Hello,

We run telecom power shelves and need a plug-in rectifier module: mains in, isolated 53.5 V DC out, 2000 W, for equipment and its batteries. Four work side by side in a 1U shelf, so their fronts together must fit the 450 mm opening of a 19-inch rack. We expect 100,000 a year. It is a middle-priced product: price counts, but so does a wasted site visit.

Mains is 100 to 250 V, 45 to 66 Hz. We need full power from 180 V up, and never more than 14 A. Full-load efficiency should be 94% or better. Rooms are clean and indoors. Air comes from behind the shelf and must leave at the front, no more than 20 K warmer.

One technician swaps a module from the front with the shelf live, using at most a small screwdriver; it must not unlock by hand alone. Allow for a 100 N pull. Earth must connect first. The module should weigh under 2.3 kg, stand out no more than 15 mm when locked, and show whether it is running, warning or failed. IEC 62368-1 applies: we ask for 6.4 mm creepage from mains to output and signals, and no 12 mm finger may reach live parts or moving blades.

The shelf is fixed (mm). Each bay takes a body 106 wide, 41 high and 319 deep. Guides fill 4 wide by 3.5 high at both lower corners, with locking notches 5.8 to 11 behind the front edge. Two rear keys, 2.5 x 3.5, stand 91 apart and 6.2 up. The steel roof clears the body by 0.5 to 0.9 and must be earthed to it. The rear card is 1.6 thick, 68 wide and centred 5.8 up, its edge 310 behind the front. Seen from the front, left of centre: neutral at 12 and line at 17.5, both faces; earth at 26.5 and 32, top. Right: output poles at 13 and 26.5, both faces. Centre: four signals, 2.54 apart, top.

**Design reasoning**

**What the shelf and the mains demand**

Output current is 2000 / 53.5 = 37.4 A. I plan for 95.6% efficiency, so the module draws 2000 / 0.956 = 2092 W and leaves 92 W as heat. At 180 V that is 11.6 A. I set the current limit at 12.5 A, and power falls off below about 167 V.

Carrying 92 W away at a 15 K rise takes 92 / (1.2 x 1005 x 0.015) = 5.1 l/s of air. The pull of 100 N is 50 N at each of two handles.

Positions below count from the bay's front edge, the centre plane and the underside, in mm.

**Filling a 41 mm high box**

| Choice | Taken | Alternative | Why it loses |
|---|---|---|---|
| Cooling the power packages | Clamped to the side walls, which are the heat sinks | A separate sink on the board | It adds a piece and cools only by air. The walls are needed anyway, and also pass heat to cover and base |
| Moving the air | One 40 mm fan at the front left | Two such fans | They take 80 of the 99 mm between the walls. A 35 mm link capacitor and the lamps stand in that space |
| Gripping the module | Two folding handles | A fixed grip | Fingers don't fit behind a grip that may stand out only 15 mm |
| Joining the shelf's card | Contacts soldered to the main board's edge | A separate socket with cables | It adds joints in a 37.4 A path |

The fan is 40 high, but only 39.2 is free between base and cover. It therefore stands in a window of the cover, 0.25 above the sheet and still below the bezel's 41.5 top. Its outlet runs through a closed duct to a domed grille.

**Power path along one board**

The mains chokes sit at the rear left. Two boost chokes, two MOSFETs and two diodes feed a 400 V link of three 220 uF, 450 V capacitors. A half bridge, resonant inductor and 15 : 4 + 4 transformer make the isolated output. MOSFETs rectify it, and two more cut a failed module off the bus.

Of the heat, 21 W goes into the mains rail (2 x 6 + 2 x 4.5) and 19.8 W into the output rail. Each package stands on a 0.5 silicone pad. Over 15.9 x 21 of package at 3 W/mK the pad costs 0.5 K/W, or 3 K at 6 W. The pad reaches 3.55 past the package, so the path to the earthed wall is 3.55 + 0.5 = 4.05. To the rib between two packages it is 3.8.

**Making contact live, in the right order**

Mains contacts are 2.4 x 0.38. Two share each pole: 6.25 / 0.91 = 6.9 A/mm². An output contact has four fingers, each 2.475 wide: 18.7 / 3.76 = 5.0 A/mm². The earth contacts sit 0.8 further back and meet the card first.

The mains and signal blades are 6.5 apart. At their wider roots this shrinks to 5.9, so a rib of the housing fills a keyway in the board there. It stands at least 2.5 above and below the board.

**Locking, letting go and pulling**

Each handle turns on a 1.5 pin. Behind the pin a toe drops 3 into the guide's notch. A stud at the top of the handle sits in the eye of a leaf spring on the rail. A screwdriver through a 2.4 hole bends the leaf inward. The leaf must move 1.0 to clear the stud; at 7 x 0.61 and 20 from its root it gives 9.6 N/mm, so about 10 N. A torsion spring then opens the handle by 60 degrees, which lifts the toe clear of the guide.

A pull close to the pins runs through them and the bezel's two tongues into a screw in each rail. A barb on each tongue hooks 1.1 into the rail and holds the front until the screws are in. A pull at the ends of the open handles goes from the toes into stops in the rails. Once the screws are out, a 3 mm hole in each rail lets a tool press the barb free.

**Pieces and how 100,000 a year shapes them**

| Piece | Material | Process | What it asks |
|---|---|---|---|
| Cover, base | Galvanised steel DX51D, 0.91 | Progressive die | One bend radius, webs of at least two thicknesses in the grille |
| Rails | Aluminium A380 | Pressure die casting, then facing, drilling, countersinking and tapping | Draft along the pull, stock on the board's seats |
| Bezel | PC-ABS V0 | Injection mould, slides for the holes of pins and screws | Draft; barbs formed through openings in the face |
| Handles | PA6-GF30 V0 | Two-plate mould | One pull, no undercuts |
| Socket housing | PBT-GF30 V0 | Two-plate mould | Channels and slot along the pull |
| Mains and output contacts | Spring-temper copper, gilded | Progressive die, plating | Two shallow bends |
| Signal contacts | Phosphor bronze, gilded | The same | The same |
| Earthing clips, catches, clamps | Stainless spring steel 301 | Progressive die | Overbending against springback |
| Handle springs | Stainless spring steel 301 | Coiled from wire | Left and right hands |
| Output shield | Brass C260, 0.3 | Progressive die | Tabs to solder |
| Liners, pads, labels | PC V0, silicone, PET | Steel-rule die | Flat outlines |
| Main board | FR4, four layers | Etched and drilled | Heavy copper outside |

Extruded rails would be cheaper to tool, but the board lugs, panel feet and key blocks stand across the profile. Each would have to be machined or added.

Fan, magnetics, capacitors, semiconductors, lamps, pins, screws and washers are bought.

**Putting it together without straining the leads**

1. Fit chokes, capacitors, transformer and lamps to the board. Silicone holds the heavy ones.
2. Press the contacts into the housing and slide it over the board's edge.
3. Stick the pads to each rail, clamp on the packages with a comb jig holding their leads, and screw on the catch.
4. Lower the rails onto the board, add the shield, and tighten the screws from below. Only then solder shield and packages.
5. Screw on the lined base.
6. Build the bezel with springs, handles, pins and fan, then snap it in. Drive a screw through each rail into the hole in its tongue.
7. Fold the cover's tabs over the earthing clips, stick in its liner and close it with eight screws. Add the labels.

**Check against the brief**

| Target | Verdict |
|---|---|
| Four fronts within 450, 1U high | Met: 4 x 109 = 436; 41.5 high, 42.2 over the clips |
| Bay, guides, notches, keys, card | Met: 106 x 41 x 319 body; card slot 1.9 high at its mouth, about 1.8 at its end |
| At most 15 in front | Met: the dome stands out 12, the closed handles 9.4 |
| Under 2.3 kg | Met: 1.95 kg design mass |
| 2000 W from 180 V, at most 14 A | To be tested; limit set at 12.5 A. The range of 100 to 250 V and 45 to 66 Hz is to be tested too; the 354 V peak at 250 V stays below the 400 V link |
| 94% efficiency | To be tested; 95.6% estimated |
| Air rear to front, at most 20 K warmer | To be tested; 15 K at 5.1 l/s, and the fan should move about 5.8 l/s |
| Live swap, earth first | Earth first met, by 0.8; live plugging to be tested |
| Unlocks only with a small tool | Met: the catch lies behind a 2.4 hole |
| 100 N pull | To be tested, see below |
| Roof earthed | Met: clips rise 1.2 over a gap of at most 0.9 |
| State visible | Met: green, yellow and red lamps |
| 6.4 creepage | At the socket about 8 over the rib at the roots, but 6.5 between the blades, met only at nominal size: narrower mains blades or a groove between them must make room for tolerances. The board's tracks to be tested |
| 12 mm finger | Met: front slots are 3.6 wide, the largest rear window 8.3 high |
| Isolated 53.5 V output, rest of IEC 62368-1 | To be tested |
| Middle price | Not costed; needs quotes for 100,000 a year |

Barbs alone would be the weak spot. At worst each would take 50 N, 1.5 off the middle of its tongue, which would bend the tip inward by about 77 x 17² / (2 x 2400 x 6.5) = 0.7 of the 1.1 hold. If a barb slipped, the front would come off a module that is still live. The pull therefore goes into an M2.5 screw in each rail. The tongue's 2.7 hole meets the screw after 0.1, while the barb has 0.25 of play. The screw presses on the 1.9 thick tongue with 50 / (2.5 x 1.9) = 10.5 N/mm², which is little for PC-ABS. The pull test still decides.

The copper contacts are overstressed. The card lifts them by 0.2, 5.9 from their root, which gives 3 x 117,000 x 0.38 x 0.2 / (2 x 5.9²) = 383 N/mm² against a yield of about 345. They need a stronger alloy that still conducts well, such as CuCrZr, and a new sum with the thickest card. The rails may reach about 80 °C by estimate, which can burn a technician who takes the drawn module by its sides. A label on the front therefore warns of the hot surface and asks for gloves. Before release the rails must be measured against the touch limits of IEC 62368-1; if they are over, they need larger fins or more air. There is only one fan, and changing it means taking the cover off in a workshop. Its life in the warm outlet air isn't shown and must be worked out from the maker's data, since each failure costs a site visit. Nothing is sealed, so the module depends on the clean rooms.

design.py (build123d, millimetres) builds the pieces and their assembly, and ends with product, the parts list, where each made piece names the folder of its shop programs. Its other words: bodies: what moves as one, the first standing still; joins: how the copies of a body hold; joints: a tree, each at 0 in the pose drawn; after: joints that move first; holds_by: the pair that keeps a setting, or hand, or load; stops: copies that meet at the end of a range; springs: their two ends; cables: drawn only; order: each copy with the way it comes from, and how far; show: about six seconds of the product at work; limbs: a latch, tab or flap that bends as part of its piece; yearly: how many are made in a year; spec: the ratings, loads, sizes and flows of such a product; tools: tool points with their payload. Part 1 of 2:

FILE: design.py
"""48 V, 2000 W hot-plug telecom rectifier module. It lies cover up, with its front toward -x."""

from math import cos, radians, sin, tan

from build123d import *


SIDES = (1, -1)

LENGTH, WIDTH, HEIGHT = 319, 106, 41
SHEET, BEND_R, COVER_W = 0.91, 1, 105
ROOF = HEIGHT - SHEET
STATIONS, COVER_SCREW_Y = (37, 145, 189, 300.5), 49
BASE_SCREW_Y = 45.5
THREAD, CLEAR_D, SCREW_L, EARTH_THREAD, EARTH_L = 2.5, 2.7, 6, 4, 8  # M2.5 in the rails, M4 for the earth
TAP_DRILLS, TAP_RUNOUT, TAP_CHAMFER = {THREAD: 2.05, EARTH_THREAD: 3.3}, 1.2, 0.25
HEAD_D, SINK_D, SINK_ANGLE, SUNK_HOLE_D = 4.7, 5, 120, 3.1  # heads for thin sheet: nearly the whole cone bears on it
HEAD_H, HEAD_RIM = ((SINK_D - d) / 2 / tan(radians(SINK_ANGLE / 2)) for d in (THREAD, HEAD_D))
WASHER, EARTH_WASHER = (5.5, CLEAR_D, 0.4), (8, 4.3, 0.5)  # DIN 6798 A: outside, bore, thickness
COVER_SCREWS = [(x, side * COVER_SCREW_Y) for x in STATIONS for side in SIDES]
BASE_SCREWS = [(x, side * BASE_SCREW_Y) for x in STATIONS for side in SIDES]
COVER_PATH = [(0, HEIGHT - SHEET / 2), (LENGTH - SHEET / 2, HEIGHT - SHEET / 2), (LENGTH - SHEET / 2, 11)]
FAN_WINDOW = [(2, 5.5), (32.8, 5.5), (32.8, 12), (31.4, 13.5), (31.4, 46.5), (2, 46.5)]
LABEL_T, LABEL_R, RATING_LABEL, BARCODE_LABEL = 0.1, 1.5, (90, 50), (40, 15)
RATING_AT, BARCODE_AT = (80, 0), (105, 32.6)
WARNING_LABEL, WARNING_AT = (36, 18), (-21, 25)  # on the bezel's face, placed by (y, z)

# Rear grille: windows as (y, z) corners; the lowest row steps over two notches for the shelf's sockets
VENT_W, VENT_PITCH, VENT_R = 14, 17, 0.8
VENT_YS = [(i - 2.5) * VENT_PITCH for i in range(6)]
VENT_TOP_ROW, VENT_MIDDLE_ROW = 32.7, (23.5, 30.4)
NOTCH = [(6.5, 10), (7.5, 13.6), (35.5, 13.6), (36.5, 10)]
LOW_VENTS = [[(1.5, 14), (4, 14), (6, 16), (15.5, 16), (15.5, 21.2), (1.5, 21.2)],
             [(18.5, 16), (32.5, 16), (32.5, 21.2), (18.5, 21.2)],
             [(35.5, 16), (37.5, 16), (39.5, 14), (49.5, 14), (49.5, 21.2), (35.5, 21.2)]]

# Earthing clips: paths are middle lines (x, z) from the front edge of the window, at the cover's face
CLIP_AT = [(x, y) for x in (45, 273.5) for y in (30, -30)]
CLIP_WINDOW, TONGUE, TAB_W, TAB_BEND_X = (18, 10), (1.2, 8), 2.8, 3.1
CLIP_T, CLIP_R, CLIP_W, ROOT_W, CLIP_EYE = 0.15, 0.6, 9.4, 8.6, (1.5, 4.9, -2.1, 2.1)
CLIP_EARS, EARS_W = (4.9, 6.7), 12.4  # they lie under the cover, beside the window
ROOT_Z, TAB_Z = -SHEET - CLIP_T / 2, -1.5 * SHEET - CLIP_T
CLIP_PATH = [(-2.5, ROOT_Z), (7.2, ROOT_Z), (11.4, 1.2), (16.2, -0.4)]
TAB_PATH = [(0, -SHEET / 2), (2, -SHEET / 2), (3.9, TAB_Z), (6.5, TAB_Z)]  # set under the clip's root
OPEN_TAB_PATH = [(0, -SHEET / 2), (TAB_BEND_X, -SHEET / 2), (TAB_BEND_X, -4.7)]  # as it leaves the die

# Side rails, drawn for +y
WALL_Y, REBATE_Y, REBATE_Z = 49.5, 49, 3.5
LIP_Y, LIP_TOP, SEAM_X, DIE_DRAFT, ROOT_R = 47.5, 7, 12, 1.5, 0.8
GROOVES = (51, 60, 69, 78, 82, 91, 100, 109, 115, 124, 129, 133, 137, 155, 164, 173, 182, 199, 208, 217, 226, 244, 253, 262, 271)
GROOVE_W, GROOVE_DEPTH = 2.5, 1
BLOCK_L, BLOCK_Y, BLOCK_H = 6, 42, 10
KEY, KEY_AT, KEY_LEAD = (3, 4), (45.5, 6.2), 0.8  # takes the shelf's coding key
BOSS_W, BOSS_Y, BOSS_H, COLUMN_Y = 7, 41, 9, 45.5
FIN_ZS, FIN_T, FIN_DEPTH = (19, 25, 31, 37), 2, 6
FIN_SPANS = {1: [(143, 310)], -1: [(39, 87), (143, 191)]}

# Power semiconductors stand in pairs against the rails, one pad under each row of pairs
PAIR_PITCH, PAIR_OFFSET, LEAD_Y, LEAD_PITCH, TO247, STAND_OFF = 47.5, 14.5, 42.2, 5.45, (15.9, 5, 21), 7.5
PAD_ROWS = [(1, 91, 2), (-1, 243, 2), (-1, 114.75, 1)]  # side, middle, number of pairs
PAIRS = {rail: sorted(x + (i - (n - 1) / 2) * PAIR_PITCH for side, x, n in PAD_ROWS if side == rail for i in range(n)) for rail in SIDES}
PAD_T, PAD_MARGIN, PAD_PLAY = 0.5, 3.55, 0.25
CLAMP_Y, CLAMP_Z, CLAMP_W, CLAMP_T, CLAMP_R = 42.5, 25, 12, 0.61, 2.5
CLAMP_PATH = [(-18, 0.5), (-PAIR_OFFSET, 1.25), (-5.5, -CLAMP_T / 2), (5.5, -CLAMP_T / 2), (PAIR_OFFSET, 1.25), (18, 0.5)]

# Lugs carry the board. The one between each pair also bears the clamp, which can't turn on its ledge
LUG_W, LUG_TOP, RIB_TOP, LUG_SCREW_Y, SEAT_STOCK = 5.5, CLAMP_Z - CLAMP_W / 2, CLAMP_Z + 3, 43.7, 0.6
MIDDLE_LUG, FRONT_LUG, REAR_LUG = 174, 52, 230
LUGS = {1: [*PAIRS[1], MIDDLE_LUG, REAR_LUG], -1: sorted([FRONT_LUG, *PAIRS[-1], MIDDLE_LUG])}
EARTH_AT, EARTH_LUG_W = (286, 42.5), 9  # this screw bonds the case to the earth contacts

# Fan: 40 mm standard frame, holes 32 apart
FAN, FAN_L, FAN_PITCH, FAN_FLANGE, FAN_BORE, FAN_HUB = 40, 28, 32, 5, 38, 20
FAN_X, FAN_Y, FAN_Z = 2.8, 26, 21.25
FAN_HEADER, HEADER_PITCH, FAN_LEADS = (9, 0.5), 2, ("black", "red", "yellow", "blue")
FAN_SCREWS = [(FAN_Y - FAN_PITCH / 2, FAN_Z + FAN_PITCH / 2), (FAN_Y + FAN_PITCH / 2, FAN_Z - FAN_PITCH / 2)]

# Bezel
BEZEL_W, BEZEL_H, BEZEL_D, FACE_T, MOULD_DRAFT = 109, 41.5, 6, 1.5, 1
FACE_BACK, SILL, LINTEL, LIP_PLAY = FACE_T - BEZEL_D, 2.1, 38.9, 0.2
DOME_R, DOME_H, DOME_Z, DUCT_R = 19.5, 6, BEZEL_H / 2, 18
GRILLE_RADII, GRILLE_SLOT, SPOKE_W = (7.6, 12.4, 17.2), 3.6, 1.2
LAMP_YS, LAMP_Z, LAMP_X = (-25, -31, -37), 9, 4
SNAP_Z, SNAP_W, SNAP_Y, SNAP_ROOT_Y = 18.5, 9, 49.4, 49.2
BARB_X, BARB_L, BARB_H, BARB_PLAY = 12.5, 3.5, 1.2, 0.25
BARB_HOLE_D = 3  # through the rail: a screwdriver presses the barb in, to change the fan
FRONT_SCREW_X = 8.5  # a screw in each rail reaches through the bezel's tongue and takes the pull

# Handles and catches, drawn for +y: outlines are (x, z)
HANDLE_Y, HANDLE_T, TOE_T = 49.7, 3, 1.8
ARM = [(-6.5, 6.5), (-4.5, 3.2), (-2.5, 3), (-0.9, 4), (-0.3, 5.5), (-0.6, 38.5), (-8, 38.5), (-9.4, 37), (-9.4, 34), (-6.5, 29)]
PIVOT_X, PIVOT_Z, PIN_D, PIN_HOLE_D, PIN_L, SWING = -2.5, 5.5, 1.5, 1.48, 10, 60
TOE_TOP = 7.5
TOE = [(-3, 3.6), (6, 3.6), (6, 0.5), (9, 0.5), (10, 1.5), (10, TOE_TOP), (5.5, TOE_TOP), (0, 10.6), (-3, 10.6)]
CATCH_Z, CATCH_X, CATCH_SCREW_X, CATCH_ROOT_X, CATCH_LIFT = 32.5, 2, 25, 22, 5.2
STUD_L, STUD_W, STUD_H, TAIL_W = 2.5, 3, 1.2, 4.5
RELEASE_Y, RELEASE_Z, RELEASE_R = WALL_Y - 1, 37.2, 1.2  # takes a 2 mm screwdriver
RAMP_L, RAMP_DEPTH = 2, 0.8  # leads the screwdriver onto the rail
LEAF_T, LEAF_R, CATCH_W, WING_X, WING_TOP, CATCH_EYE, EYE_PLAY = 0.61, 2.5, 7, 1.5, 6, (3.6, 4), 0.15
CATCH_PATH = [(-3.8, -2.9), (-0.6, -LEAF_T / 2), (CATCH_SCREW_X + 3.5, -LEAF_T / 2)]  # its tip hides behind the bezel's face
GUIDE_XS, GUIDE_ZS, GUIDE_H = (10, 14), ((CATCH_Z - 5.2, CATCH_Z - 3.7), (CATCH_Z + 3.7, CATCH_Z + 6.5)), 2
WIRE, COIL_R, COIL_PITCH, COIL_TURNS, LEG_L, LEG_DROOP = 0.5, 1.65, 0.55, 4.5, 5.3, 18
COIL_W, COIL_Y, PEG_D, PEG_AT = COIL_PITCH * COIL_TURNS + WIRE, 48, 2, 4
STOP = [(x, PIVOT_Z + (TOE_TOP - PIVOT_Z) / cos(radians(SWING)) + (x - PIVOT_X) * tan(radians(SWING)) + 0.1) for x in (2.8, 0.6)]
POCKETS = [([(-1, 2.5), (11.3, 2.5), (11.3, 13), *STOP, (-1, STOP[1][1])], TOE_T + 0.4),
           ([(-1, CATCH_Z - 3.5), (6, CATCH_Z - 3.5), (6, CATCH_Z + 3.5), (-1, CATCH_Z + 3.5)], TOE_T + 0.4),
           ([(BARB_X - BARB_PLAY, SNAP_Z - 4.7), (BARB_X + 4, SNAP_Z - 4.7), (BARB_X + 4, SNAP_Z + 4.7), (BARB_X - BARB_PLAY, SNAP_Z + 4.7)], BARB_H + 0.2)]

# Main board: its rear corner on the output side reaches past the socket
BOARD_Z, BOARD_T, BOARD_Y, EDGE_X, CORNER_X = 5, 1.6, 47, 307.5, 312.5
DECK, MID_Z = BOARD_Z + BOARD_T, BOARD_Z + BOARD_T / 2
BOARD_SCREWS = [(x, side * LUG_SCREW_Y) for side in SIDES for x in LUGS[side]]
KEYWAY_X, KEYWAY_Y, KEYWAY_W, BAY_X, BAY_Y = 299, 7.3, 2, 34, 4  # the keyway parts mains from signals
LINER_T, LINER_X, LINER_END, LINER_Y = 0.5, 4, 317, 45
ROOF_LINER = [(LINER_X, BAY_Y), (BAY_X, BAY_Y), (BAY_X, LINER_Y), (LINER_END, LINER_Y), (LINER_END, -LINER_Y), (LINER_X, -LINER_Y)]
PIN_DROP = 3

SOCKET_BACK, SOCKET_L, SOCKET_Y, SOCKET_ZS, SOCKET_DRAFT = 0.1, 10.4, 36, (SHEET + 0.1, 9.6), 0.5
MOUTH_Y, MOUTH_ZS, FUNNEL_L, SLOT_Y, SLOT_H = 35.2, (3.2, 7.6), 1.1, 34.4, 1.9
SLOT_X, CHANNEL_L, CHANNEL_H, CHANNEL_PLAY, RIB_L = 2, 9, 1.6, 0.2, 3
BARRIER_L, BARRIER_H = EDGE_X - KEYWAY_X - 0.3, 7.2
HOOD_Y, HOOD_TOP, HOOD_L, HOOD_GROOVES, HOOD_GROOVE, SPLIT_W = 8, 12.6, 5, (9.6, 11.4), 0.8, 2.2
RELIEF, RELIEF_PITCH = (7.2, 2), 14.5
EAR_XS, EAR_Y, EAR_ZS = (-3.4, 5.3), 43.8, (7.5, 9)  # caught between each rail's last foot and its rear block
SKIRT_T, SKIRT_ZS = 1.4, {1: (SOCKET_ZS[0], EAR_ZS[1]), -1: (1.6, BOARD_Z - 0.2)}  # they close the gaps beside the socket

# Contacts: the path is their middle line over the board's face; the card lifts each knee by 0.2
CONTACT_T, CONTACT_R, CONTACT_ROOT, SHOULDER, BITE, SLIT = 0.38, 0.8, 1.3, 0.3, 0.03, 0.5
CONTACT_PATH = [(x, z + CONTACT_T / 2) for x, z in ((-3.4, 0), (2, 0), (7.2, -0.25), (8.6, 0.65))]
BEAMS = {"mains": (2.4, 1), "output": (11.4, 4), "signal": (1, 1)}  # width, fingers
ALLOYS = {"mains": "copper", "output": "copper", "signal": "phosphor bronze"}
MAINS_PITCH, SIGNAL_PITCH, EARTH_LEAD = 5.5, 2.54, 0.8
NEUTRAL_Y, EARTH_Y, OUTPUT_YS = 12, 26.5, (-26.5, -13)
# Place and face of each: neutral, line and two for earth, which makes first. Those below and the output's lie behind the lips
CONTACTS = {"mains": [*[(0, NEUTRAL_Y + i * MAINS_PITCH, face) for i in (0, 1) for face in SIDES], *[(EARTH_LEAD, EARTH_Y + i * MAINS_PITCH, 1) for i in (0, 1)]],
            "output": [(0, y, face) for y in OUTPUT_YS for face in SIDES],
            "signal": [(0, (1.5 - i) * SIGNAL_PITCH, 1) for i in range(4)]}

# Output shield, about its middle on the board: the path is (y, z); the outer leg steps in at its foot, to stand on the board
SHIELD_T, SHIELD_R, SHIELD_L, SHIELD_SPAN, SHIELD_H = 0.3, 0.5, 24, 41, 31.8
SHIELD_SLOT, SLOT_PITCH, SLOT_COUNT = (6, 2), (4.5, 9), (5, 4)
LEG_SLOTS = [(i * SLOT_PITCH[0], 10 + 8 * row) for i in (1, 2) for row in range(3)]
FOOT_Y, SHIELD_TAB, SHIELD_TABS = 2 - SHIELD_SPAN / 2, 1.2, {1: (-10, -3), -1: (-10, 4.5)}
HEEL_XS, HEEL_H, COLUMN_GAP = {1: -1, -1: 8}, 4.5, (-8, 1)  # the legs clear socket, rear block and the rail's column
SHIELD_PATH = [(FOOT_Y, -PIN_DROP), (FOOT_Y, 1), (-SHIELD_SPAN / 2, 3), (-SHIELD_SPAN / 2, SHIELD_H), (SHIELD_SPAN / 2, SHIELD_H), (SHIELD_SPAN / 2, -PIN_DROP)]

# Chokes: the ring's outside, bore and height, the wire, its turns, and the angle that they cover
CHOKES = {"mains": (24, 14, 10, 1.5, 7, 114), "boost": (31, 15, 24, 1.3, 29, 320), "output": (17, 9.5, 10, 2.5, 6, 280)}
CARRIER_T, RING_R, DIVIDER_T = 1.5, 1.2, 2

# Large parts of the circuit: hole diameter and pins, then each part's kind and place (x, y, turn)
PINS = {"to247": (1.5, [(i * LEAD_PITCH, 0) for i in (-1, 0, 1)]),
        "transformer": (2.3, [(-20, -8), (-20, 8), (20, -13), (20, -6), (20, 2), (20, 7)]),
        "resonant": (1.6, [(-10, 0), (10, 0)]),
        "boost": (1.6, [(12, 0), (-12, 0)]),
        "mains": (1.8, [(5.8, 7), (-7.4, 7), (7.4, -7), (-5.8, -7)]),
        "output": (2.8, [(0, 8), (0, -8)]),
        "link": (2, [(5, 0), (-5, 0)]),
        "bus": (1, [(0, 5), (0, -5)]),
        "filter": (1, [(0, -2.5), (0, 2.5)]),
        "lamp": (0.9, [(0, 1.27), (0, -1.27)]),
        "shield": (1.5, [(x, y) for side, y in ((1, SHIELD_SPAN / 2), (-1, FOOT_Y)) for x in SHIELD_TABS[side]])}
SEMICONDUCTORS = {1: ("Q2", "D2", "Q1", "D1"), -1: ("Q4", "Q3", "Q5", "Q6", "Q7", "Q8")}
PLACES = {"T1": ("transformer", 173, -21.5, 0), "L1": ("mains", 263.5, 20, 0), "L2": ("mains", 235.5, 20, 0),
          "L3": ("boost", 136, 21.5, 0), "L4": ("boost", 101, 21.5, 0), "L5": ("resonant", 135, -22, 0), "L6": ("output", 263.5, -26, 0),
          "C1": ("link", 28, -19, 0), "C2": ("link", 65, -19, 0), "C5": ("link", 65, 18, 0),
          "C3": ("bus", 299.5, -29.5, 0), "C4": ("filter", 297.5, -18.5, 0), "SH1": ("shield", 304, -26.5, 0),
          **{ref: ("lamp", LAMP_X, y, 0) for ref, y in zip(("D3", "D4", "D5"), LAMP_YS)},
          **{ref: ("to247", PAIRS[side][i // 2] + PAIR_OFFSET * (1 if i % 2 else -1), side * LEAD_Y, 90 - 90 * side)
             for side, refs in SEMICONDUCTORS.items() for i, ref in enumerate(refs)}}

FOOT = (Align.CENTER, Align.CENTER, Align.MIN)


def bent(path, thickness, radius):
    """Section of a bent strip, from the corners of its middle line and its inside radius."""
    with BuildSketch() as section:
        with BuildLine():
            FilletPolyline(path, radius=radius + thickness / 2)
        trace(line_width=thickness)
    return section.sketch


def outline(corners, radius=0):
    """A face from its corners, rounded if a radius is given."""
    area = sum(a[0] * b[1] - b[0] * a[1] for a, b in zip(corners, corners[1:] + corners[:1]))
    with BuildSketch() as face:
        Polygon(corners if area > 0 else corners[::-1], align=None)
        if radius:
            fillet(face.vertices(), radius)
    return face.sketch


def span(u0, u1, v0, v1):
    return [(u0, v0), (u1, v0), (u1, v1), (u0, v1)]


def both_sides(corners):
    return [corners, [(-u, v) for u, v in corners]]


def across(y):
    """The (x, z) plane at y; it extrudes toward -y."""
    return Plane.XZ.offset(-y)


def handed(part, side):
    return part if side > 0 else part.mirror(Plane.XZ)


def place(ref):
    _, x, y, turn = PLACES[ref]
    return Location((x, y, DECK), (0, 0, turn))


def make_cover(tab=TAB_PATH):
    with BuildPart() as cover:
        with BuildSketch(Plane.XZ):
            add(bent(COVER_PATH, SHEET, BEND_R))
        extrude(amount=COVER_W / 2, both=True)
        with BuildSketch(Plane.YZ.offset(LENGTH)):
            for y in VENT_YS:
                add(outline(span(y - VENT_W / 2, y + VENT_W / 2, VENT_TOP_ROW, HEIGHT + 1), VENT_R))
                add(outline(span(y - VENT_W / 2, y + VENT_W / 2, *VENT_MIDDLE_ROW), VENT_R))
            for corners in (*LOW_VENTS, NOTCH):
                for vent in both_sides(corners):
                    add(outline(vent, VENT_R))
        extrude(amount=-SHEET - BEND_R, mode=Mode.SUBTRACT)
        with BuildSketch(Plane.XY.offset(HEIGHT)):
            add(outline(FAN_WINDOW, 0.5))
            with Locations(CLIP_AT):
                Rectangle(*CLIP_WINDOW, align=(Align.MIN, Align.CENTER))
        extrude(amount=-SHEET, mode=Mode.SUBTRACT)
        with Locations([(x, y, ROOF) for x, y in CLIP_AT]):
            Box(*TONGUE, SHEET, align=(Align.MIN, Align.CENTER, Align.MIN))
        with BuildSketch(*[Plane((x, y, HEIGHT), (1, 0, 0), (0, -1, 0)) for x, y in CLIP_AT]):
            add(bent(tab, SHEET, BEND_R))
        extrude(amount=TAB_W / 2, both=True)
        with Locations([(x, y, HEIGHT) for x, y in COVER_SCREWS]):
            CounterSinkHole(SUNK_HOLE_D / 2, SINK_D / 2, SHEET, SINK_ANGLE)
    return cover.part


def base_outline():
    half = [(0, REBATE_Y), (LENGTH - BLOCK_L - 0.3, REBATE_Y), (LENGTH - BLOCK_L - 0.3, BLOCK_Y - 0.3), (LENGTH, BLOCK_Y - 0.3)]
    return half + [(x, -y) for x, y in half[::-1]]


def make_base():
    with BuildPart() as base:
        with BuildSketch():
            add(outline(base_outline(), 0.5))
        extrude(amount=SHEET)
        with Locations([Location((x, y, 0), (180, 0, 0)) for x, y in BASE_SCREWS]):
            CounterSinkHole(SUNK_HOLE_D / 2, SINK_D / 2, SHEET, SINK_ANGLE)
    return base.part


def clip_notches():
    """What is cut from one edge of the clip, before and behind its ear."""
    return [span(CLIP_PATH[0][0] - 0.5, CLIP_EARS[0], ROOT_W / 2, EARS_W / 2 + 0.5), span(CLIP_EARS[1], CLIP_WINDOW[0], CLIP_W / 2, EARS_W / 2 + 0.5)]


def make_clip():
    """Its root lies under the cover, whose tab goes down through the eye and is set against it from below."""
    with BuildPart() as clip:
        with BuildSketch(Plane.XZ):
            add(bent(CLIP_PATH, CLIP_T, CLIP_R))
        extrude(amount=EARS_W / 2, both=True)
        with BuildSketch():
            add([outline(notch) for notch in clip_notches()])
            mirror(about=Plane.XZ)
            add(outline(span(*CLIP_EYE), 0.3))
        extrude(amount=2, both=True, mode=Mode.SUBTRACT)
    return clip.part


def make_label(size):
    with BuildPart() as label:
        with BuildSketch():
            RectangleRounded(*size, LABEL_R)
        extrude(amount=LABEL_T)
    return label.part

def rail_pockets():
    """Room in the wall for the handle's toe and tail, the seat of the bezel's barb, and the screwdriver's ramp."""
    with BuildPart() as pockets:
        for corners, depth in POCKETS:
            with BuildSketch(across(WALL_Y)):
                add(outline(corners))
            extrude(amount=-depth, taper=DIE_DRAFT)
        with BuildSketch(Plane.XY.offset(RELEASE_Z)):
            add(outline([(-1, WALL_Y), (RAMP_L, WALL_Y), (0, WALL_Y + RAMP_DEPTH), (-1, WALL_Y + RAMP_DEPTH)]))
        extrude(amount=RELEASE_R + 0.4, both=True)
    return pockets.part


def key_hole():
    with BuildPart() as hole:
        with BuildSketch(Plane.YZ.offset(LENGTH)), Locations(KEY_AT):
            RectangleRounded(*KEY, 0.6)
        extrude(amount=-BLOCK_L, taper=DIE_DRAFT)
        with BuildSketch(Plane.YZ.offset(LENGTH)), Locations(KEY_AT):
            RectangleRounded(KEY[0] + 2 * KEY_LEAD, KEY[1] + 2 * KEY_LEAD, 0.6 + KEY_LEAD)
        extrude(amount=-KEY_LEAD - 0.2, taper=45)
    return hole.part

def rail_lugs(side):
    """Place, width and inner end of each lug."""
    return [(x, LUG_W, BOSS_Y) for x in LUGS[side]] + [(EARTH_AT[0], EARTH_LUG_W, EARTH_AT[1] - EARTH_THREAD)] * (side > 0)


def rail_casting(side):
    """Side wall and heat sink in one; both rails are drawn on the +y side."""
    back = LENGTH - SHEET - 0.2
    with BuildPart() as rail:
        with BuildSketch(across(WALL_Y)):
            add(outline([(0, REBATE_Z), (LENGTH, REBATE_Z), (LENGTH, BLOCK_H), (back, BLOCK_H), (back, ROOF - 1), (back - 1, ROOF), (0, ROOF)]))
        extrude(amount=WALL_Y - WIDTH / 2, taper=DIE_DRAFT)
        with BuildSketch(across(WALL_Y)):
            add(outline(span(SEAM_X, LENGTH - 1, SHEET, LIP_TOP)))
        extrude(amount=WALL_Y - LIP_Y)
        with BuildSketch(across(WALL_Y)):
            for x0, x1 in FIN_SPANS[side]:
                with Locations([((x0 + x1) / 2, z) for z in FIN_ZS]):
                    Rectangle(x1 - x0, FIN_T)
        extrude(amount=FIN_DEPTH, taper=2 * DIE_DRAFT)
        roots = rail.edges().filter_by(Axis.X).filter_by_position(Axis.Y, WALL_Y - 0.01, WALL_Y + 0.01)
        fillet(roots.filter_by_position(Axis.Z, LIP_TOP, ROOF - 1), ROOT_R)
        with BuildSketch(across(WALL_Y)), Locations([(x, SHEET) for x in STATIONS]):  # feet for the base
            Rectangle(BOSS_W, BOSS_H, align=(Align.CENTER, Align.MIN))
        extrude(amount=WALL_Y - BOSS_Y, taper=DIE_DRAFT)
        with BuildSketch(across(WALL_Y)), Locations([(x, ROOF) for x in STATIONS]):
            Rectangle(BOSS_W, BOSS_H, align=(Align.CENTER, Align.MAX))
        extrude(amount=WALL_Y - COLUMN_Y, taper=DIE_DRAFT)
        with BuildSketch(across(WALL_Y)):
            add(outline(span(LENGTH - BLOCK_L, LENGTH, 0, BLOCK_H)))
        extrude(amount=WALL_Y - BLOCK_Y, taper=DIE_DRAFT)
        for x, width, y in rail_lugs(side):
            with BuildSketch(across(WALL_Y)):
                add(outline(span(x - width / 2, x + width / 2, DECK - SEAT_STOCK, LUG_TOP)))
            extrude(amount=WALL_Y - y, taper=DIE_DRAFT)
        with BuildSketch(across(WALL_Y)), Locations([(x, RIB_TOP) for x in PAIRS[side]]):
            Rectangle(LUG_W, CLAMP_W, align=(Align.CENTER, Align.MAX))
        extrude(amount=WALL_Y - CLAMP_Y, taper=DIE_DRAFT)
        with BuildSketch(across(WALL_Y)):  # guides for the catch; the upper one also stops the screwdriver
            for zs in GUIDE_ZS:
                add(outline(span(*GUIDE_XS, *zs)))
        extrude(amount=GUIDE_H, taper=DIE_DRAFT)
        with Locations((0, REBATE_Y, REBATE_Z)):
            Box(2 * LENGTH, 5, 5, align=(Align.CENTER, Align.MIN, Align.MAX), mode=Mode.SUBTRACT)
        with BuildSketch(across(WIDTH / 2)):
            with Locations([(x, HEIGHT) for x in GROOVES]):
                SlotOverall(2 * (HEIGHT - REBATE_Z - 1.5), GROOVE_W, rotation=90)
        extrude(amount=GROOVE_DEPTH, taper=15, mode=Mode.SUBTRACT)
        with Locations((SEAM_X, WIDTH / 2, 0)):
            Box(0.8, 0.8, 2 * HEIGHT, mode=Mode.SUBTRACT)
        with BuildSketch(across(WIDTH / 2)), Locations((BARB_X + 2, SNAP_Z)):
            Circle(BARB_HOLE_D / 2)
        extrude(amount=WIDTH / 2 - WALL_Y, taper=3 * DIE_DRAFT, mode=Mode.SUBTRACT)
        add([rail_pockets(), key_hole()], mode=Mode.SUBTRACT)
    return rail.part


def rail_threads(side):
    """Mouth, direction, thread and tapped depth of each hole."""
    up, down, out = (0, 0, 1), (0, 0, -1), (0, 1, 0)
    small = ([((x, COVER_SCREW_Y, ROOF), down) for x in STATIONS]
             + [((x, BASE_SCREW_Y, SHEET), up) for x in STATIONS]
             + [((x, LUG_SCREW_Y, DECK), up) for x in LUGS[side]]
             + [((x, CLAMP_Y, CLAMP_Z), out) for x in PAIRS[side]]
             + [((CATCH_SCREW_X, WALL_Y, CATCH_Z), out)])
    return [(*hole, THREAD, SCREW_L + 0.2) for hole in small] + [((*EARTH_AT, DECK), up, EARTH_THREAD, EARTH_L)] * (side > 0)


def tapped_hole(thread, depth):
    drill, floor = TAP_DRILLS[thread], depth + TAP_RUNOUT
    with BuildPart() as hole:
        with BuildSketch(Plane.XZ):
            add(outline([(0, 0), (thread / 2 + TAP_CHAMFER, 0), (thread / 2, TAP_CHAMFER), (thread / 2, depth), (drill / 2, depth),
                         (drill / 2, floor), (0, floor + 0.3 * drill)]))
        revolve(axis=Axis.Z)
    return hole.part


def make_rail(side):
    with BuildPart() as rail:
        add(rail_casting(side))
        with Locations([(x, LIP_Y, DECK) for x, _, _ in rail_lugs(side)]):  # the board's seats are milled flat
            Box(EARTH_LUG_W, 2 * EARTH_LUG_W, 2 * SEAT_STOCK, align=(Align.CENTER, Align.MAX, Align.MAX), mode=Mode.SUBTRACT)
        add([Plane(at, z_dir=along) * tapped_hole(*sizes) for at, along, *sizes in rail_threads(side)], mode=Mode.SUBTRACT)
        with Locations(Plane((FRONT_SCREW_X, WIDTH / 2, SNAP_Z), z_dir=(0, 1, 0))):  # tapped through the wall
            CounterSinkHole(THREAD / 2, SINK_D / 2, SCREW_L, SINK_ANGLE)
    return handed(rail.part, side)


def pad_outline(pairs):
    """Corners as (x, z), with a slot for the rib between each pair."""
    end, slot = (pairs - 1) * PAIR_PITCH / 2 + PAIR_OFFSET + TO247[0] / 2 + PAD_MARGIN, LUG_W / 2 + PAD_PLAY
    low, high = DECK + STAND_OFF - PAD_MARGIN - PAD_PLAY, DECK + STAND_OFF + TO247[2] + PAD_MARGIN + PAD_PLAY
    corners = [(end, low), (end, high), (-end, high), (-end, low)]
    for i in range(pairs):
        x = (i - (pairs - 1) / 2) * PAIR_PITCH
        corners += [(x - slot, low), (x - slot, RIB_TOP + PAD_PLAY), (x + slot, RIB_TOP + PAD_PLAY), (x + slot, low)]
    return corners


def make_pad(pairs):
    with BuildPart() as pad:
        with BuildSketch(Plane.XZ):
            add(outline(pad_outline(pairs), 0.5))
        extrude(amount=PAD_T)
    return pad.part


def make_clamp():
    with BuildPart() as clamp:
        with BuildSketch():
            add(bent(CLAMP_PATH, CLAMP_T, CLAMP_R))
        extrude(amount=CLAMP_W / 2, both=True)
        with Locations(Plane.XZ):
            Hole(CLEAR_D / 2)
    return clamp.part


def bezel_dome(radius, rim_x, crown_x, foot_radius):
    """A spherical cap before the fan, on a slightly tapered barrel that reaches back to it."""
    sphere = (radius**2 + (rim_x - crown_x) ** 2) / (2 * (rim_x - crown_x))
    with BuildPart() as dome:
        with BuildSketch(Plane.XY.offset(DOME_Z)):
            with BuildLine():
                Polyline((crown_x, FAN_Y), (FAN_X, FAN_Y), (FAN_X, FAN_Y + foot_radius), (rim_x, FAN_Y + radius))
                RadiusArc((crown_x, FAN_Y), (rim_x, FAN_Y + radius), sphere)
            make_face()
        revolve(axis=Axis((0, FAN_Y, DOME_Z), (1, 0, 0)))
    return dome.part


def bezel_duct():
    return bezel_dome(DUCT_R - 0.15, 0.6 - BEZEL_D, FACE_T - BEZEL_D - DOME_H, DUCT_R)


def bezel_tongue():
    tip = BARB_X + BARB_L
    with BuildPart() as tongue:
        with BuildSketch(Plane.YZ.offset(FACE_BACK)), Locations((SNAP_Y, SNAP_Z)):
            Rectangle(SNAP_W, SNAP_W)
        extrude(amount=tip - FACE_BACK, taper=MOULD_DRAFT)
        with BuildSketch():
            add(outline([(FACE_BACK, SNAP_Y - 2.6), (tip, SNAP_Y - 1.6), (tip, SNAP_Y - 0.3), (BARB_X + 0.6, SNAP_Y + BARB_H),
                         (BARB_X, SNAP_Y + BARB_H), (BARB_X, SNAP_Y), (FACE_BACK, SNAP_ROOT_Y)]))
        extrude(amount=BEZEL_H, mode=Mode.INTERSECT)
        with Locations(across(SNAP_Y)), Locations((FRONT_SCREW_X, SNAP_Z)):
            Hole(CLEAR_D / 2)
    return tongue.part


def make_bezel():
    rear, inside = Plane.YZ, Plane.YZ.offset(FACE_BACK)
    with BuildPart() as bezel:
        with BuildSketch(rear), Locations((0, BEZEL_H / 2)):
            RectangleRounded(BEZEL_W, BEZEL_H, 1.2)
        extrude(amount=-BEZEL_D, taper=MOULD_DRAFT)
        with BuildSketch(rear):
            add(outline(span(-WIDTH / 2, WIDTH / 2, SILL, LINTEL)))
        extrude(amount=FACE_BACK, taper=MOULD_DRAFT, mode=Mode.SUBTRACT)
        with BuildSketch(rear):  # lips that go in between base and cover
            for zs in ((SHEET + LIP_PLAY, SILL), (LINTEL, ROOF - LIP_PLAY)):
                add(outline(span(0.1 - REBATE_Y, REBATE_Y - 0.1, *zs)))
        extrude(amount=FAN_X)
        add(bezel_dome(DOME_R, -BEZEL_D, -BEZEL_D - DOME_H, DOME_R - 0.15))
        with BuildSketch(inside):  # the duct leaves its two ends, as bosses for the fan's screws
            SlotCenterPoint((FAN_Y, FAN_Z), FAN_SCREWS[0], 6.8)
        extrude(amount=FAN_X - FACE_BACK, taper=MOULD_DRAFT)
        with Locations((0, 0, ROOF - LIP_PLAY)):
            Box(FAN_X, BEZEL_W, 2, align=(Align.MIN, Align.CENTER, Align.MIN), mode=Mode.SUBTRACT)
        with BuildSketch(inside):  # inner lugs for the handles' pins
            for lug in both_sides(span(BEZEL_W / 2 - PIN_L - 0.2, COIL_Y - COIL_W / 2 - 0.1, SILL - 1, PIVOT_Z + 3)):
                add(outline(lug))
        extrude(amount=-FACE_BACK, taper=MOULD_DRAFT)
        add(bezel_duct(), mode=Mode.SUBTRACT)
        with BuildSketch(Plane.YZ.offset(FACE_BACK)):
            with Locations((FAN_Y, DOME_Z)):
                for radius in GRILLE_RADII[::-1]:
                    Circle(radius)
                    Circle(radius - GRILLE_SLOT, mode=Mode.SUBTRACT)
                with PolarLocations(0, 3, angular_range=180):
                    Rectangle(FAN, SPOKE_W, mode=Mode.SUBTRACT)
            for opening in (span(WALL_Y, WIDTH / 2 - 0.1, SILL + 0.1, LINTEL - 0.1),  # for the handle
                            span(SNAP_ROOT_Y, HANDLE_Y, SNAP_Z - SNAP_W / 2, SNAP_Z + SNAP_W / 2),  # before the barb
                            span(HANDLE_Y - STUD_H - 0.5, HANDLE_Y, CATCH_Z - TAIL_W / 2 - 1.5, RELEASE_Z),  # for tail and stud
                            span(RELEASE_Y, HANDLE_Y, RELEASE_Z - RELEASE_R, RELEASE_Z + RELEASE_R)):  # for the screwdriver
                for corners in both_sides(opening):
                    add(outline(corners))
            with Locations([(side * RELEASE_Y, RELEASE_Z) for side in SIDES]):
                Circle(RELEASE_R)
            with Locations([(y, LAMP_Z) for y in LAMP_YS]):
                Circle(1.7)
        extrude(amount=-FACE_T - DOME_H, mode=Mode.SUBTRACT)
        add([handed(bezel_tongue(), side) for side in SIDES])
        with BuildSketch(Plane.YZ.offset(FAN_X)), Locations(FAN_SCREWS):
            Circle(1.2)
        extrude(amount=-7.5, taper=0.6, mode=Mode.SUBTRACT)
        with Locations([Plane((PIVOT_X, side * BEZEL_W / 2, PIVOT_Z), z_dir=(0, side, 0)) for side in SIDES]):
            Hole(PIN_HOLE_D / 2, PIN_L + 0.2)
    return bezel.part


def on_spring(along, up):
    """(x, z) of a point measured from the pivot, along the spring's legs and square to them."""
    droop = radians(LEG_DROOP)
    return PIVOT_X + along * cos(droop) + up * sin(droop), PIVOT_Z - along * sin(droop) + up * cos(droop)


def make_handle(side):
    """The toe locks in the shelf's guide; the stud on the tail is held by the catch; the spring lifts the peg."""
    tip = CATCH_X + STUD_L
    with BuildPart() as handle:
        with BuildSketch(across(HANDLE_Y)):
            add(outline(ARM, 0.8))
        extrude(amount=-HANDLE_T)
        fillet(handle.faces().sort_by(Axis.Y)[-1].edges(), 0.6)
        with BuildSketch(across(HANDLE_Y)):
            add(outline(TOE))
        extrude(amount=-TOE_T)
        with BuildSketch(Plane.XY.offset(CATCH_Z)):
            add(outline([(-3, HANDLE_Y), (tip, HANDLE_Y), (tip, HANDLE_Y + 1), (tip - 2, HANDLE_Y + TOE_T), (-3, HANDLE_Y + TOE_T)]))
        extrude(amount=TAIL_W / 2, both=True)
        with BuildSketch(across(HANDLE_Y)), Locations(on_spring(PEG_AT, COIL_R + WIRE / 2 + PEG_D / 2)):
            Circle(PEG_D / 2)
        extrude(amount=COIL_W)
        with BuildSketch(Plane.XY.offset(CATCH_Z)):
            add(outline([(CATCH_X, HANDLE_Y), (CATCH_X, HANDLE_Y - STUD_H), (CATCH_X + 0.6, HANDLE_Y - STUD_H), (tip, HANDLE_Y)]))
        extrude(amount=STUD_W / 2, both=True)
        with Locations(across(HANDLE_Y)), Locations((PIVOT_X, PIVOT_Z)):
            Hole(PIN_D / 2 + 0.15)
    return handed(handle.part, side)


def make_spring(side):
    with BuildPart() as spring:
        with BuildSketch(Plane.XZ):
            Circle(COIL_R + WIRE / 2)
            Circle(COIL_R - WIRE / 2, mode=Mode.SUBTRACT)
        extrude(amount=COIL_W / 2, both=True)
        with BuildSketch(Plane.YZ), Locations([(end * (COIL_W - WIRE) / 2, end * COIL_R) for end in (1, -1)]):
            Circle(WIRE / 2 - 0.01)
        extrude(amount=LEG_L)
    return handed(spring.part, side)


def make_catch(side):
    """A screwdriver slides between wing and wall and bends the leaf inward, until its eye lets the handle's stud go."""
    with BuildPart() as catch:
        with BuildSketch(Plane.XY.offset(WING_TOP)):
            add(bent(CATCH_PATH, LEAF_T, LEAF_R))
        extrude(amount=-WING_TOP - CATCH_W / 2)
        with BuildSketch(Plane.XZ):
            add(outline(span(WING_X, CATCH_PATH[-1][0] + 2, CATCH_W / 2, 2 * WING_TOP), 1))
            with Locations((CATCH_X - EYE_PLAY + CATCH_EYE[0] / 2, 0)):
                RectangleRounded(*CATCH_EYE, 0.35)
            with Locations((CATCH_SCREW_X, 0)):
                Circle(CLEAR_D / 2)
        extrude(amount=LEAF_T, mode=Mode.SUBTRACT)
    return handed(catch.part, side)


def board_outline(keyed=True, front=1.5):
    """Notched for the fan, the rails' feet and the socket."""
    notch, edge, clear = BOSS_Y - 0.5, [], BOSS_W / 2 + 0.4
    for a, b in zip(STATIONS, STATIONS[1:]):
        edge += [(a + clear, notch), (a + clear, BOARD_Y), (b - clear, BOARD_Y), (b - clear, notch)]
    corner = [(EDGE_X, -SOCKET_Y - 0.5), *span(STATIONS[-1] + clear, CORNER_X, -SOCKET_Y - 0.5, -BOARD_Y)[1:], (STATIONS[-1] + clear, -notch)]
    keyway = span(EDGE_X, KEYWAY_X, KEYWAY_Y + KEYWAY_W / 2, KEYWAY_Y - KEYWAY_W / 2) * keyed
    return [(front, BAY_Y), (BAY_X, BAY_Y), (BAY_X, notch), *edge, (EDGE_X, notch), *keyway, *corner, *[(x, -y) for x, y in edge[::-1]], (front, -notch)]


def make_board():
    with BuildPart() as board:
        with BuildSketch():
            add(outline(board_outline(), 0.5))
            with Locations(BOARD_SCREWS):
                Circle(CLEAR_D / 2, mode=Mode.SUBTRACT)
            with Locations(EARTH_AT):
                Circle(EARTH_WASHER[1] / 2, mode=Mode.SUBTRACT)
            for kind, x, y, _ in PLACES.values():
                with Locations((x, y)), Locations(PINS[kind][1]):
                    Circle(PINS[kind][0] / 2, mode=Mode.SUBTRACT)
        extrude(amount=BOARD_T)
    return board.part


def make_liner(corners, windows=()):
    with BuildPart() as liner:
        with BuildSketch():
            add(outline(corners, 0.5))
            for window in windows:
                add(outline(window, 0.5), mode=Mode.SUBTRACT)
        extrude(amount=LINER_T)
    return liner.part


def floor_liner_outline():
    return board_outline(keyed=False, front=LINER_X)


def roof_liner_windows():
    """Room for the clips' roots, and for their tails to sink."""
    return [span(x + CLIP_PATH[0][0] - 1, x + CLIP_WINDOW[0], y - EARS_W / 2 - 1, y + EARS_W / 2 + 1) for x, y in CLIP_AT]


def socket_ears():
    """Ears and skirts, with the room behind them up to the socket's face."""
    with BuildPart() as ears:
        with BuildSketch(Plane.YZ.offset(SOCKET_L)):
            add([outline(ear) for ear in both_sides(span(SOCKET_Y - 0.8, EAR_Y, *EAR_ZS))])
        extrude(amount=EAR_XS[0] - SOCKET_L, taper=SOCKET_DRAFT)
        with BuildSketch(Plane.YZ.offset(SOCKET_L)):
            add([outline(span(side * (SOCKET_Y - 0.8), side * EAR_Y, *zs)) for side, zs in SKIRT_ZS.items()])
        extrude(amount=EAR_XS[1] - SKIRT_T - SOCKET_L, taper=SOCKET_DRAFT)
    return ears.part

def socket_slot():
    """The card's slot and funnel, and the split in the upper lip between mains and signals."""
    throat = outline(span(-SLOT_Y, SLOT_Y, MID_Z - SLOT_H / 2, MID_Z + SLOT_H / 2))
    with BuildPart() as slot:
        for x, section in ((SOCKET_L - FUNNEL_L, throat), (SOCKET_L, outline(span(-MOUTH_Y, MOUTH_Y, *MOUTH_ZS)))):
            with BuildSketch(Plane.YZ.offset(x)):
                add(section)
        loft()
        with BuildSketch(Plane.YZ.offset(SOCKET_L - FUNNEL_L)):
            add(throat)
        extrude(amount=SLOT_X + FUNNEL_L - SOCKET_L, taper=SOCKET_DRAFT)
        with BuildSketch(Plane.YZ.offset(SOCKET_L)):
            add(outline(span(HOOD_Y - SPLIT_W, HOOD_Y, MID_Z, SOCKET_ZS[1] + 1)))
        extrude(amount=-RIB_L, taper=6 * SOCKET_DRAFT)
    return slot.part

def make_socket():
    """The contacts are pressed into its channels from behind; the upper ones for mains and signals show in the funnel."""
    face, back = Plane.YZ.offset(SOCKET_L), Plane.YZ.offset(SOCKET_BACK)
    with BuildPart() as socket:
        add(socket_ears())
        with Locations((EAR_XS[1], 0)):
            Box(SOCKET_L, WIDTH, HEIGHT, align=(Align.MIN, Align.CENTER, Align.MIN), mode=Mode.SUBTRACT)
        with BuildSketch(face):
            add(outline(span(-SOCKET_Y, SOCKET_Y, *SOCKET_ZS)))
            with Locations((0, SOCKET_ZS[0])), GridLocations(RELIEF_PITCH, 0, 5, 1):
                Rectangle(*RELIEF, mode=Mode.SUBTRACT)
        extrude(amount=SOCKET_BACK - SOCKET_L, taper=SOCKET_DRAFT)
        with BuildSketch(face):
            add(outline(span(HOOD_Y, SOCKET_Y, EAR_ZS[1], HOOD_TOP)))
        extrude(amount=-HOOD_L, taper=SOCKET_DRAFT)
        with BuildSketch(face), Locations([((HOOD_Y + SOCKET_Y) / 2, z) for z in HOOD_GROOVES]):
            Rectangle(SOCKET_Y - HOOD_Y - 2 * HOOD_GROOVE, HOOD_GROOVE)
        extrude(amount=-RIB_L, taper=SOCKET_DRAFT, mode=Mode.SUBTRACT)
        with BuildSketch(back), Locations((KEYWAY_Y, MID_Z)):  # this rib fills the board's keyway, as a wall between mains and signals
            Rectangle(KEYWAY_W - 0.4, BARRIER_H)
        extrude(amount=-BARRIER_L, taper=4 * SOCKET_DRAFT)
        add(socket_slot(), mode=Mode.SUBTRACT)
        for kind, places in CONTACTS.items():
            for lead, y, side in places:
                with BuildSketch(back), Locations((y, MID_Z + side * (BOARD_T + CHANNEL_H) / 2)):
                    Rectangle(BEAMS[kind][0] + CHANNEL_PLAY, CHANNEL_H)
                extrude(amount=SOCKET_L if side > 0 and kind != "output" else CHANNEL_L - SOCKET_BACK, taper=SOCKET_DRAFT, mode=Mode.SUBTRACT)
                with BuildSketch(back), Locations((y, MID_Z + side * (BOARD_T + CONTACT_T) / 2)):  # grooves grip the shoulders
                    Rectangle(BEAMS[kind][0] + 2 * (SHOULDER - BITE), CONTACT_T)
                extrude(amount=lead + CONTACT_ROOT - SOCKET_BACK, taper=SOCKET_DRAFT, mode=Mode.SUBTRACT)
    return socket.part


def contact_slits(kind):
    """The cuts beside and between the fingers."""
    width, fingers = BEAMS[kind]
    ys = [(i / fingers - 0.5) * (width + SLIT) for i in range(fingers + 1)]
    return [span(CONTACT_ROOT, CONTACT_PATH[-1][0] + 1, y - SLIT / 2, y + SLIT / 2) for y in ys]


def make_contact(kind):
    """The tail is soldered to the board, the root's shoulders bite into the socket, and the knee wipes the card."""
    with BuildPart() as contact:
        with BuildSketch(Plane.XZ):
            add(bent(CONTACT_PATH, CONTACT_T, CONTACT_R))
        extrude(amount=BEAMS[kind][0] / 2 + SHOULDER, both=True)
        with BuildSketch():
            add([outline(slit) for slit in contact_slits(kind)])
        extrude(amount=2, both=True, mode=Mode.SUBTRACT)
    return contact.part


def contact_places(kind):
    return [Location((EDGE_X + x, y, MID_Z + face * BOARD_T / 2), (90 - 90 * face, 0, 0)) for x, y, face in CONTACTS[kind]]


def shield_notches(side):
    """What is cut from the foot of a leg, as (x, z): it leaves two tabs and a heel."""
    end, half, low = SHIELD_L / 2 + 0.5, SHIELD_TAB / 2, -PIN_DROP - 0.4
    a, b = SHIELD_TABS[side]
    return [span(-end, a - half, low, 0), span(a + half, b - half, low, 0),
            [(b + half, low), (end, low), (end, HEEL_H), (HEEL_XS[side], HEEL_H), (HEEL_XS[side], 0), (b + half, 0)]]


def make_shield():
    with BuildPart() as shield:
        with BuildSketch(Plane.YZ):
            add(bent(SHIELD_PATH, SHIELD_T, SHIELD_R))
        extrude(amount=SHIELD_L / 2, both=True)
        for side in SIDES:
            with BuildSketch(Plane.XZ):
                add([outline(notch) for notch in shield_notches(side)])
            extrude(amount=-side * SHIELD_SPAN, mode=Mode.SUBTRACT)
        with BuildSketch(across(FOOT_Y + 0.5)):
            add(outline(span(*COLUMN_GAP, -PIN_DROP, SHIELD_H + 1)))
            with Locations(LEG_SLOTS):
                SlotOverall(*SHIELD_SLOT, rotation=90)
        extrude(amount=SHIELD_SPAN, mode=Mode.SUBTRACT)
        with BuildSketch(Plane.XY.offset(SHIELD_H)), GridLocations(*SLOT_PITCH, *SLOT_COUNT):
            SlotOverall(*SHIELD_SLOT, rotation=90)
        extrude(amount=SHIELD_T, both=True, mode=Mode.SUBTRACT)
    return shield.part


# Bought parts

def leads(kind):
    hole, points = PINS[kind]
    with BuildPart() as pins, Locations([(x, y, -PIN_DROP) for x, y in points]):
        Cylinder(hole / 2 - 0.15, PIN_DROP + 0.5, align=FOOT)
    return pins.part


def make_to247():
    back = WALL_Y - PAD_T - LEAD_Y
    with BuildPart() as package:
        with Locations((0, back, STAND_OFF)):
            Box(*TO247, align=(Align.CENTER, Align.MAX, Align.MIN))
        with Locations(across(0)), Locations((0, STAND_OFF + TO247[2] - 6)):
            Hole(1.8)
        with BuildSketch(*[Plane.YZ.offset(x) for x, _ in PINS["to247"][1]]):  # the leads are formed 3.5 under the body
            add(bent([(0, -PIN_DROP), (0, 1.2), (back - 2.7, STAND_OFF - 3.5), (back - 2.7, STAND_OFF + 1)], 0.6, 0.6))
        extrude(amount=0.55, both=True)
    return package.part


def ring_plane(kind):
    """The middle of a choke's ring: the mains choke stands across the board, the others lie over their leads."""
    outer, _, height, wire, _, _ = CHOKES[kind]
    if kind == "mains":
        return Plane((0, 0, CARRIER_T + wire + outer / 2), (0, 1, 0), (1, 0, 0))
    return Plane((0, 0, CARRIER_T + 2 * wire + height / 2 + 0.2), -Vector(PINS[kind][1][0]))


def make_ring(kind):
    """A coated ring core; one that lies comes on a post of its insulating carrier."""
    outer, inner, height, wire, _, angle = CHOKES[kind]
    plane, middle = ring_plane(kind), (outer + inner) / 4
    with BuildPart() as ring:
        with BuildSketch(Plane(plane.origin, plane.x_dir, -plane.y_dir)), Locations((middle, 0)):
            RectangleRounded((outer - inner) / 2, height, RING_R)
        revolve(axis=Axis(plane.origin, plane.z_dir))
        if kind != "mains":
            with BuildSketch():
                Circle(outer / 2 + wire)
                with Locations(PINS[kind][1]):
                    Circle(wire, mode=Mode.SUBTRACT)
            extrude(amount=CARRIER_T)
            with BuildSketch(plane), PolarLocations(middle, 1, angle / 2):
                Circle(1.2)
            extrude(amount=-plane.origin.Z)
    return ring.part


def make_divider():
    """The mains choke's carrier, with the wall that parts its two windings."""
    outer, inner, height, wire, _, _ = CHOKES["mains"]
    with BuildPart() as divider:
        Box(height + 5 * wire, 0.8 * outer, CARRIER_T, align=FOOT)
        with Locations(PINS["mains"][1]):
            Hole(wire / 2)
        Box(height + 2 * wire, DIVIDER_T, ring_plane("mains").origin.Z + (outer + inner) / 4, align=FOOT)
        add(make_ring("mains"), mode=Mode.SUBTRACT)
    return divider.part


def make_winding(kind):
    """One enamelled wire: from its first pin round the ring, and out of the bore to its second."""
    outer, inner, height, wire, turns, angle = CHOKES[kind]
    plane, step, (start, end) = ring_plane(kind), angle / (turns - 1), PINS[kind][1][:2]
    outside, bore, face = (outer + wire) / 2 / cos(radians(step / 2)), (inner - wire) / 2, (height + wire) / 2 + 0.05
    corners = [plane.from_local_coords(Vector(r, 0, z).rotate(Axis.Z, i * step - angle / 2))
               for i in range(turns) for r, z in ((outside, face), (bore, face), (bore, -face), (outside, -face))][:-2]
    first, last, level = corners[0], corners[-1], CARRIER_T + wire / 2
    if kind == "mains":
        path = [(*start, first.Z), *corners[1:], (end[0], last.Y, last.Z), (*end, first.Z)]
    else:
        path = [(*start, level), (first.X, first.Y, level), *corners, (last.X, last.Y, level), (*end, level)]
    with BuildPart() as winding:
        with BuildLine():
            FilletPolyline((*start, -PIN_DROP), *path, (*end, -PIN_DROP), radius=RING_R + wire / 2)
        with BuildSketch(Plane.XY.offset(-PIN_DROP)), Locations(start):
            Circle(wire / 2)
        sweep()
    return winding.part


def make_ferrite(kind, length, width, height):
    """A ferrite core round an upright winding, on the pins of its bobbin."""
    with BuildPart() as core:
        Box(length, width, 2, align=FOOT)
        Box(length - 2, 0.8 * width, height, align=FOOT)
        with Locations((0, 0, 7)):
            Box(width + 1, width, height - 12, align=FOOT, mode=Mode.SUBTRACT)
            Cylinder(width / 2 - 0.5, height - 12, align=FOOT)
        add(leads(kind))
    return core.part


def make_link_capacitor():
    with BuildPart() as can:
        Cylinder(17.5, 25, align=FOOT)
        fillet(can.edges().filter_by(GeomType.CIRCLE), 1)
        add(leads("link"))
    return can.part


def make_film_capacitor(kind, length, width, height):
    with BuildPart() as case:
        Box(length, width, height, align=FOOT)
        fillet(case.edges().filter_by(Axis.Z), 0.5)
        add(leads(kind))
    return case.part


def make_lamp():
    """3 mm LED with its leads bent down; the lens looks through the bezel."""
    height, flange = LAMP_Z - DECK, -LAMP_X - BEZEL_D + 4.4
    with BuildPart() as lamp:
        with Locations(Plane((flange, 0, height), z_dir=(-1, 0, 0))):
            Cylinder(1.5, 5.2, align=FOOT)
            fillet(lamp.edges().filter_by(GeomType.CIRCLE).sort_by(Axis.X)[0], 1.4)
            Cylinder(1.9, 1, align=FOOT)
        with BuildSketch(*[across(y) for _, y in PINS["lamp"][1]]):
            add(bent([(flange - 0.5, height), (0, height), (0, -PIN_DROP)], 0.5, 0.5))
        extrude(amount=0.25, both=True)
    return lamp.part


def make_fan_frame():
    with BuildPart() as frame:
        with BuildSketch(Plane.YZ, Plane.YZ.offset(FAN_L - FAN_FLANGE)):
            RectangleRounded(FAN, FAN, 1.5)
            with GridLocations(FAN_PITCH, FAN_PITCH, 2, 2):
                Circle(1.75, mode=Mode.SUBTRACT)
        extrude(amount=FAN_FLANGE)
        with BuildSketch(Plane.YZ):
            Circle(FAN / 2 + 0.5)
            Rectangle(FAN, FAN, mode=Mode.INTERSECT)
        extrude(amount=FAN_L)
        with Locations(Plane.YZ):
            Hole(FAN_BORE / 2)
        with BuildSketch(Plane.YZ):
            Circle(FAN_HUB / 2)
            with PolarLocations(0, 2, angular_range=180):
                Rectangle(FAN - 1, 1.2)
        extrude(amount=FAN_FLANGE)
    return frame.part


def make_fan_rotor():
    with BuildPart() as rotor:
        with Locations((0, 0, 17)), PolarLocations(14, 5):
            Box(12, 16, 1, rotation=(50, 0, 0))
        Cylinder(FAN_BORE / 2 - 0.5, FAN_L, align=FOOT, mode=Mode.INTERSECT)
        with Locations((0, 0, FAN_FLANGE + 0.1)):
            Cylinder(FAN_HUB / 2, FAN_L - FAN_FLANGE - 1.5, align=FOOT)
    return rotor.part.rotate(Axis.Y, 90)


def make_sunk_screw():
    """Flat head for thin sheet, hexalobular socket."""
    with BuildPart() as screw:
        with BuildSketch(Plane.XZ):
            add(outline([(0, 0), (HEAD_D / 2, 0), (HEAD_D / 2, -HEAD_RIM), (THREAD / 2, -HEAD_H), (THREAD / 2, -SCREW_L), (0, -SCREW_L)]))
        revolve(axis=Axis.Z)
        with BuildSketch():
            Circle(1)
            with PolarLocations(1.1, 6):
                Circle(0.35, mode=Mode.SUBTRACT)
        extrude(amount=-0.7, mode=Mode.SUBTRACT)
    return screw.part


def make_pan_screw(d, length, head_d, head_h):
    with BuildPart() as screw:
        Cylinder(head_d / 2, head_h, align=FOOT)
        fillet(screw.edges().filter_by(GeomType.CIRCLE).sort_by(Axis.Z)[-1], head_h / 2)
        Cylinder(d / 2, length, align=(Align.CENTER, Align.CENTER, Align.MAX))
        with Locations((0, 0, head_h)), PolarLocations(0, 2, angular_range=180):
            Box(d, 0.6, head_h, mode=Mode.SUBTRACT)
    return screw.part


def make_button_screw():
    """ISO 7380 M4."""
    with BuildPart() as screw:
        with BuildSketch(Plane.XZ):
            with BuildLine():
                Polyline((1.6, 2.2), (0, 2.2), (0, -EARTH_L), (EARTH_THREAD / 2, -EARTH_L), (EARTH_THREAD / 2, 0), (3.8, 0), (3.8, 0.35))
                RadiusArc((1.6, 2.2), (3.8, 0.35), 4.5)
            make_face()
        revolve(axis=Axis.Z)
        with BuildSketch(Plane.XY.offset(2.2)):
            RegularPolygon(1.25, 6, major_radius=False)
        extrude(amount=-1.3, mode=Mode.SUBTRACT)
    return screw.part


def make_washer(outside, bore, thickness):
    """Toothed lock washer, pressed flat."""
    with BuildPart() as washer:
        with BuildSketch():
            Circle(outside / 2)
            Circle(bore / 2, mode=Mode.SUBTRACT)
            with PolarLocations(outside / 2, 9):
                Rectangle(1.4, 0.3, mode=Mode.SUBTRACT)
        extrude(amount=thickness)
    return washer.part


def make_pin():
    with BuildPart() as pin:
        Cylinder(PIN_D / 2, PIN_L, align=FOOT)
        chamfer(pin.edges().filter_by(GeomType.CIRCLE), 0.15)
        Hole(PIN_D / 2 - 0.25)
    return pin.part
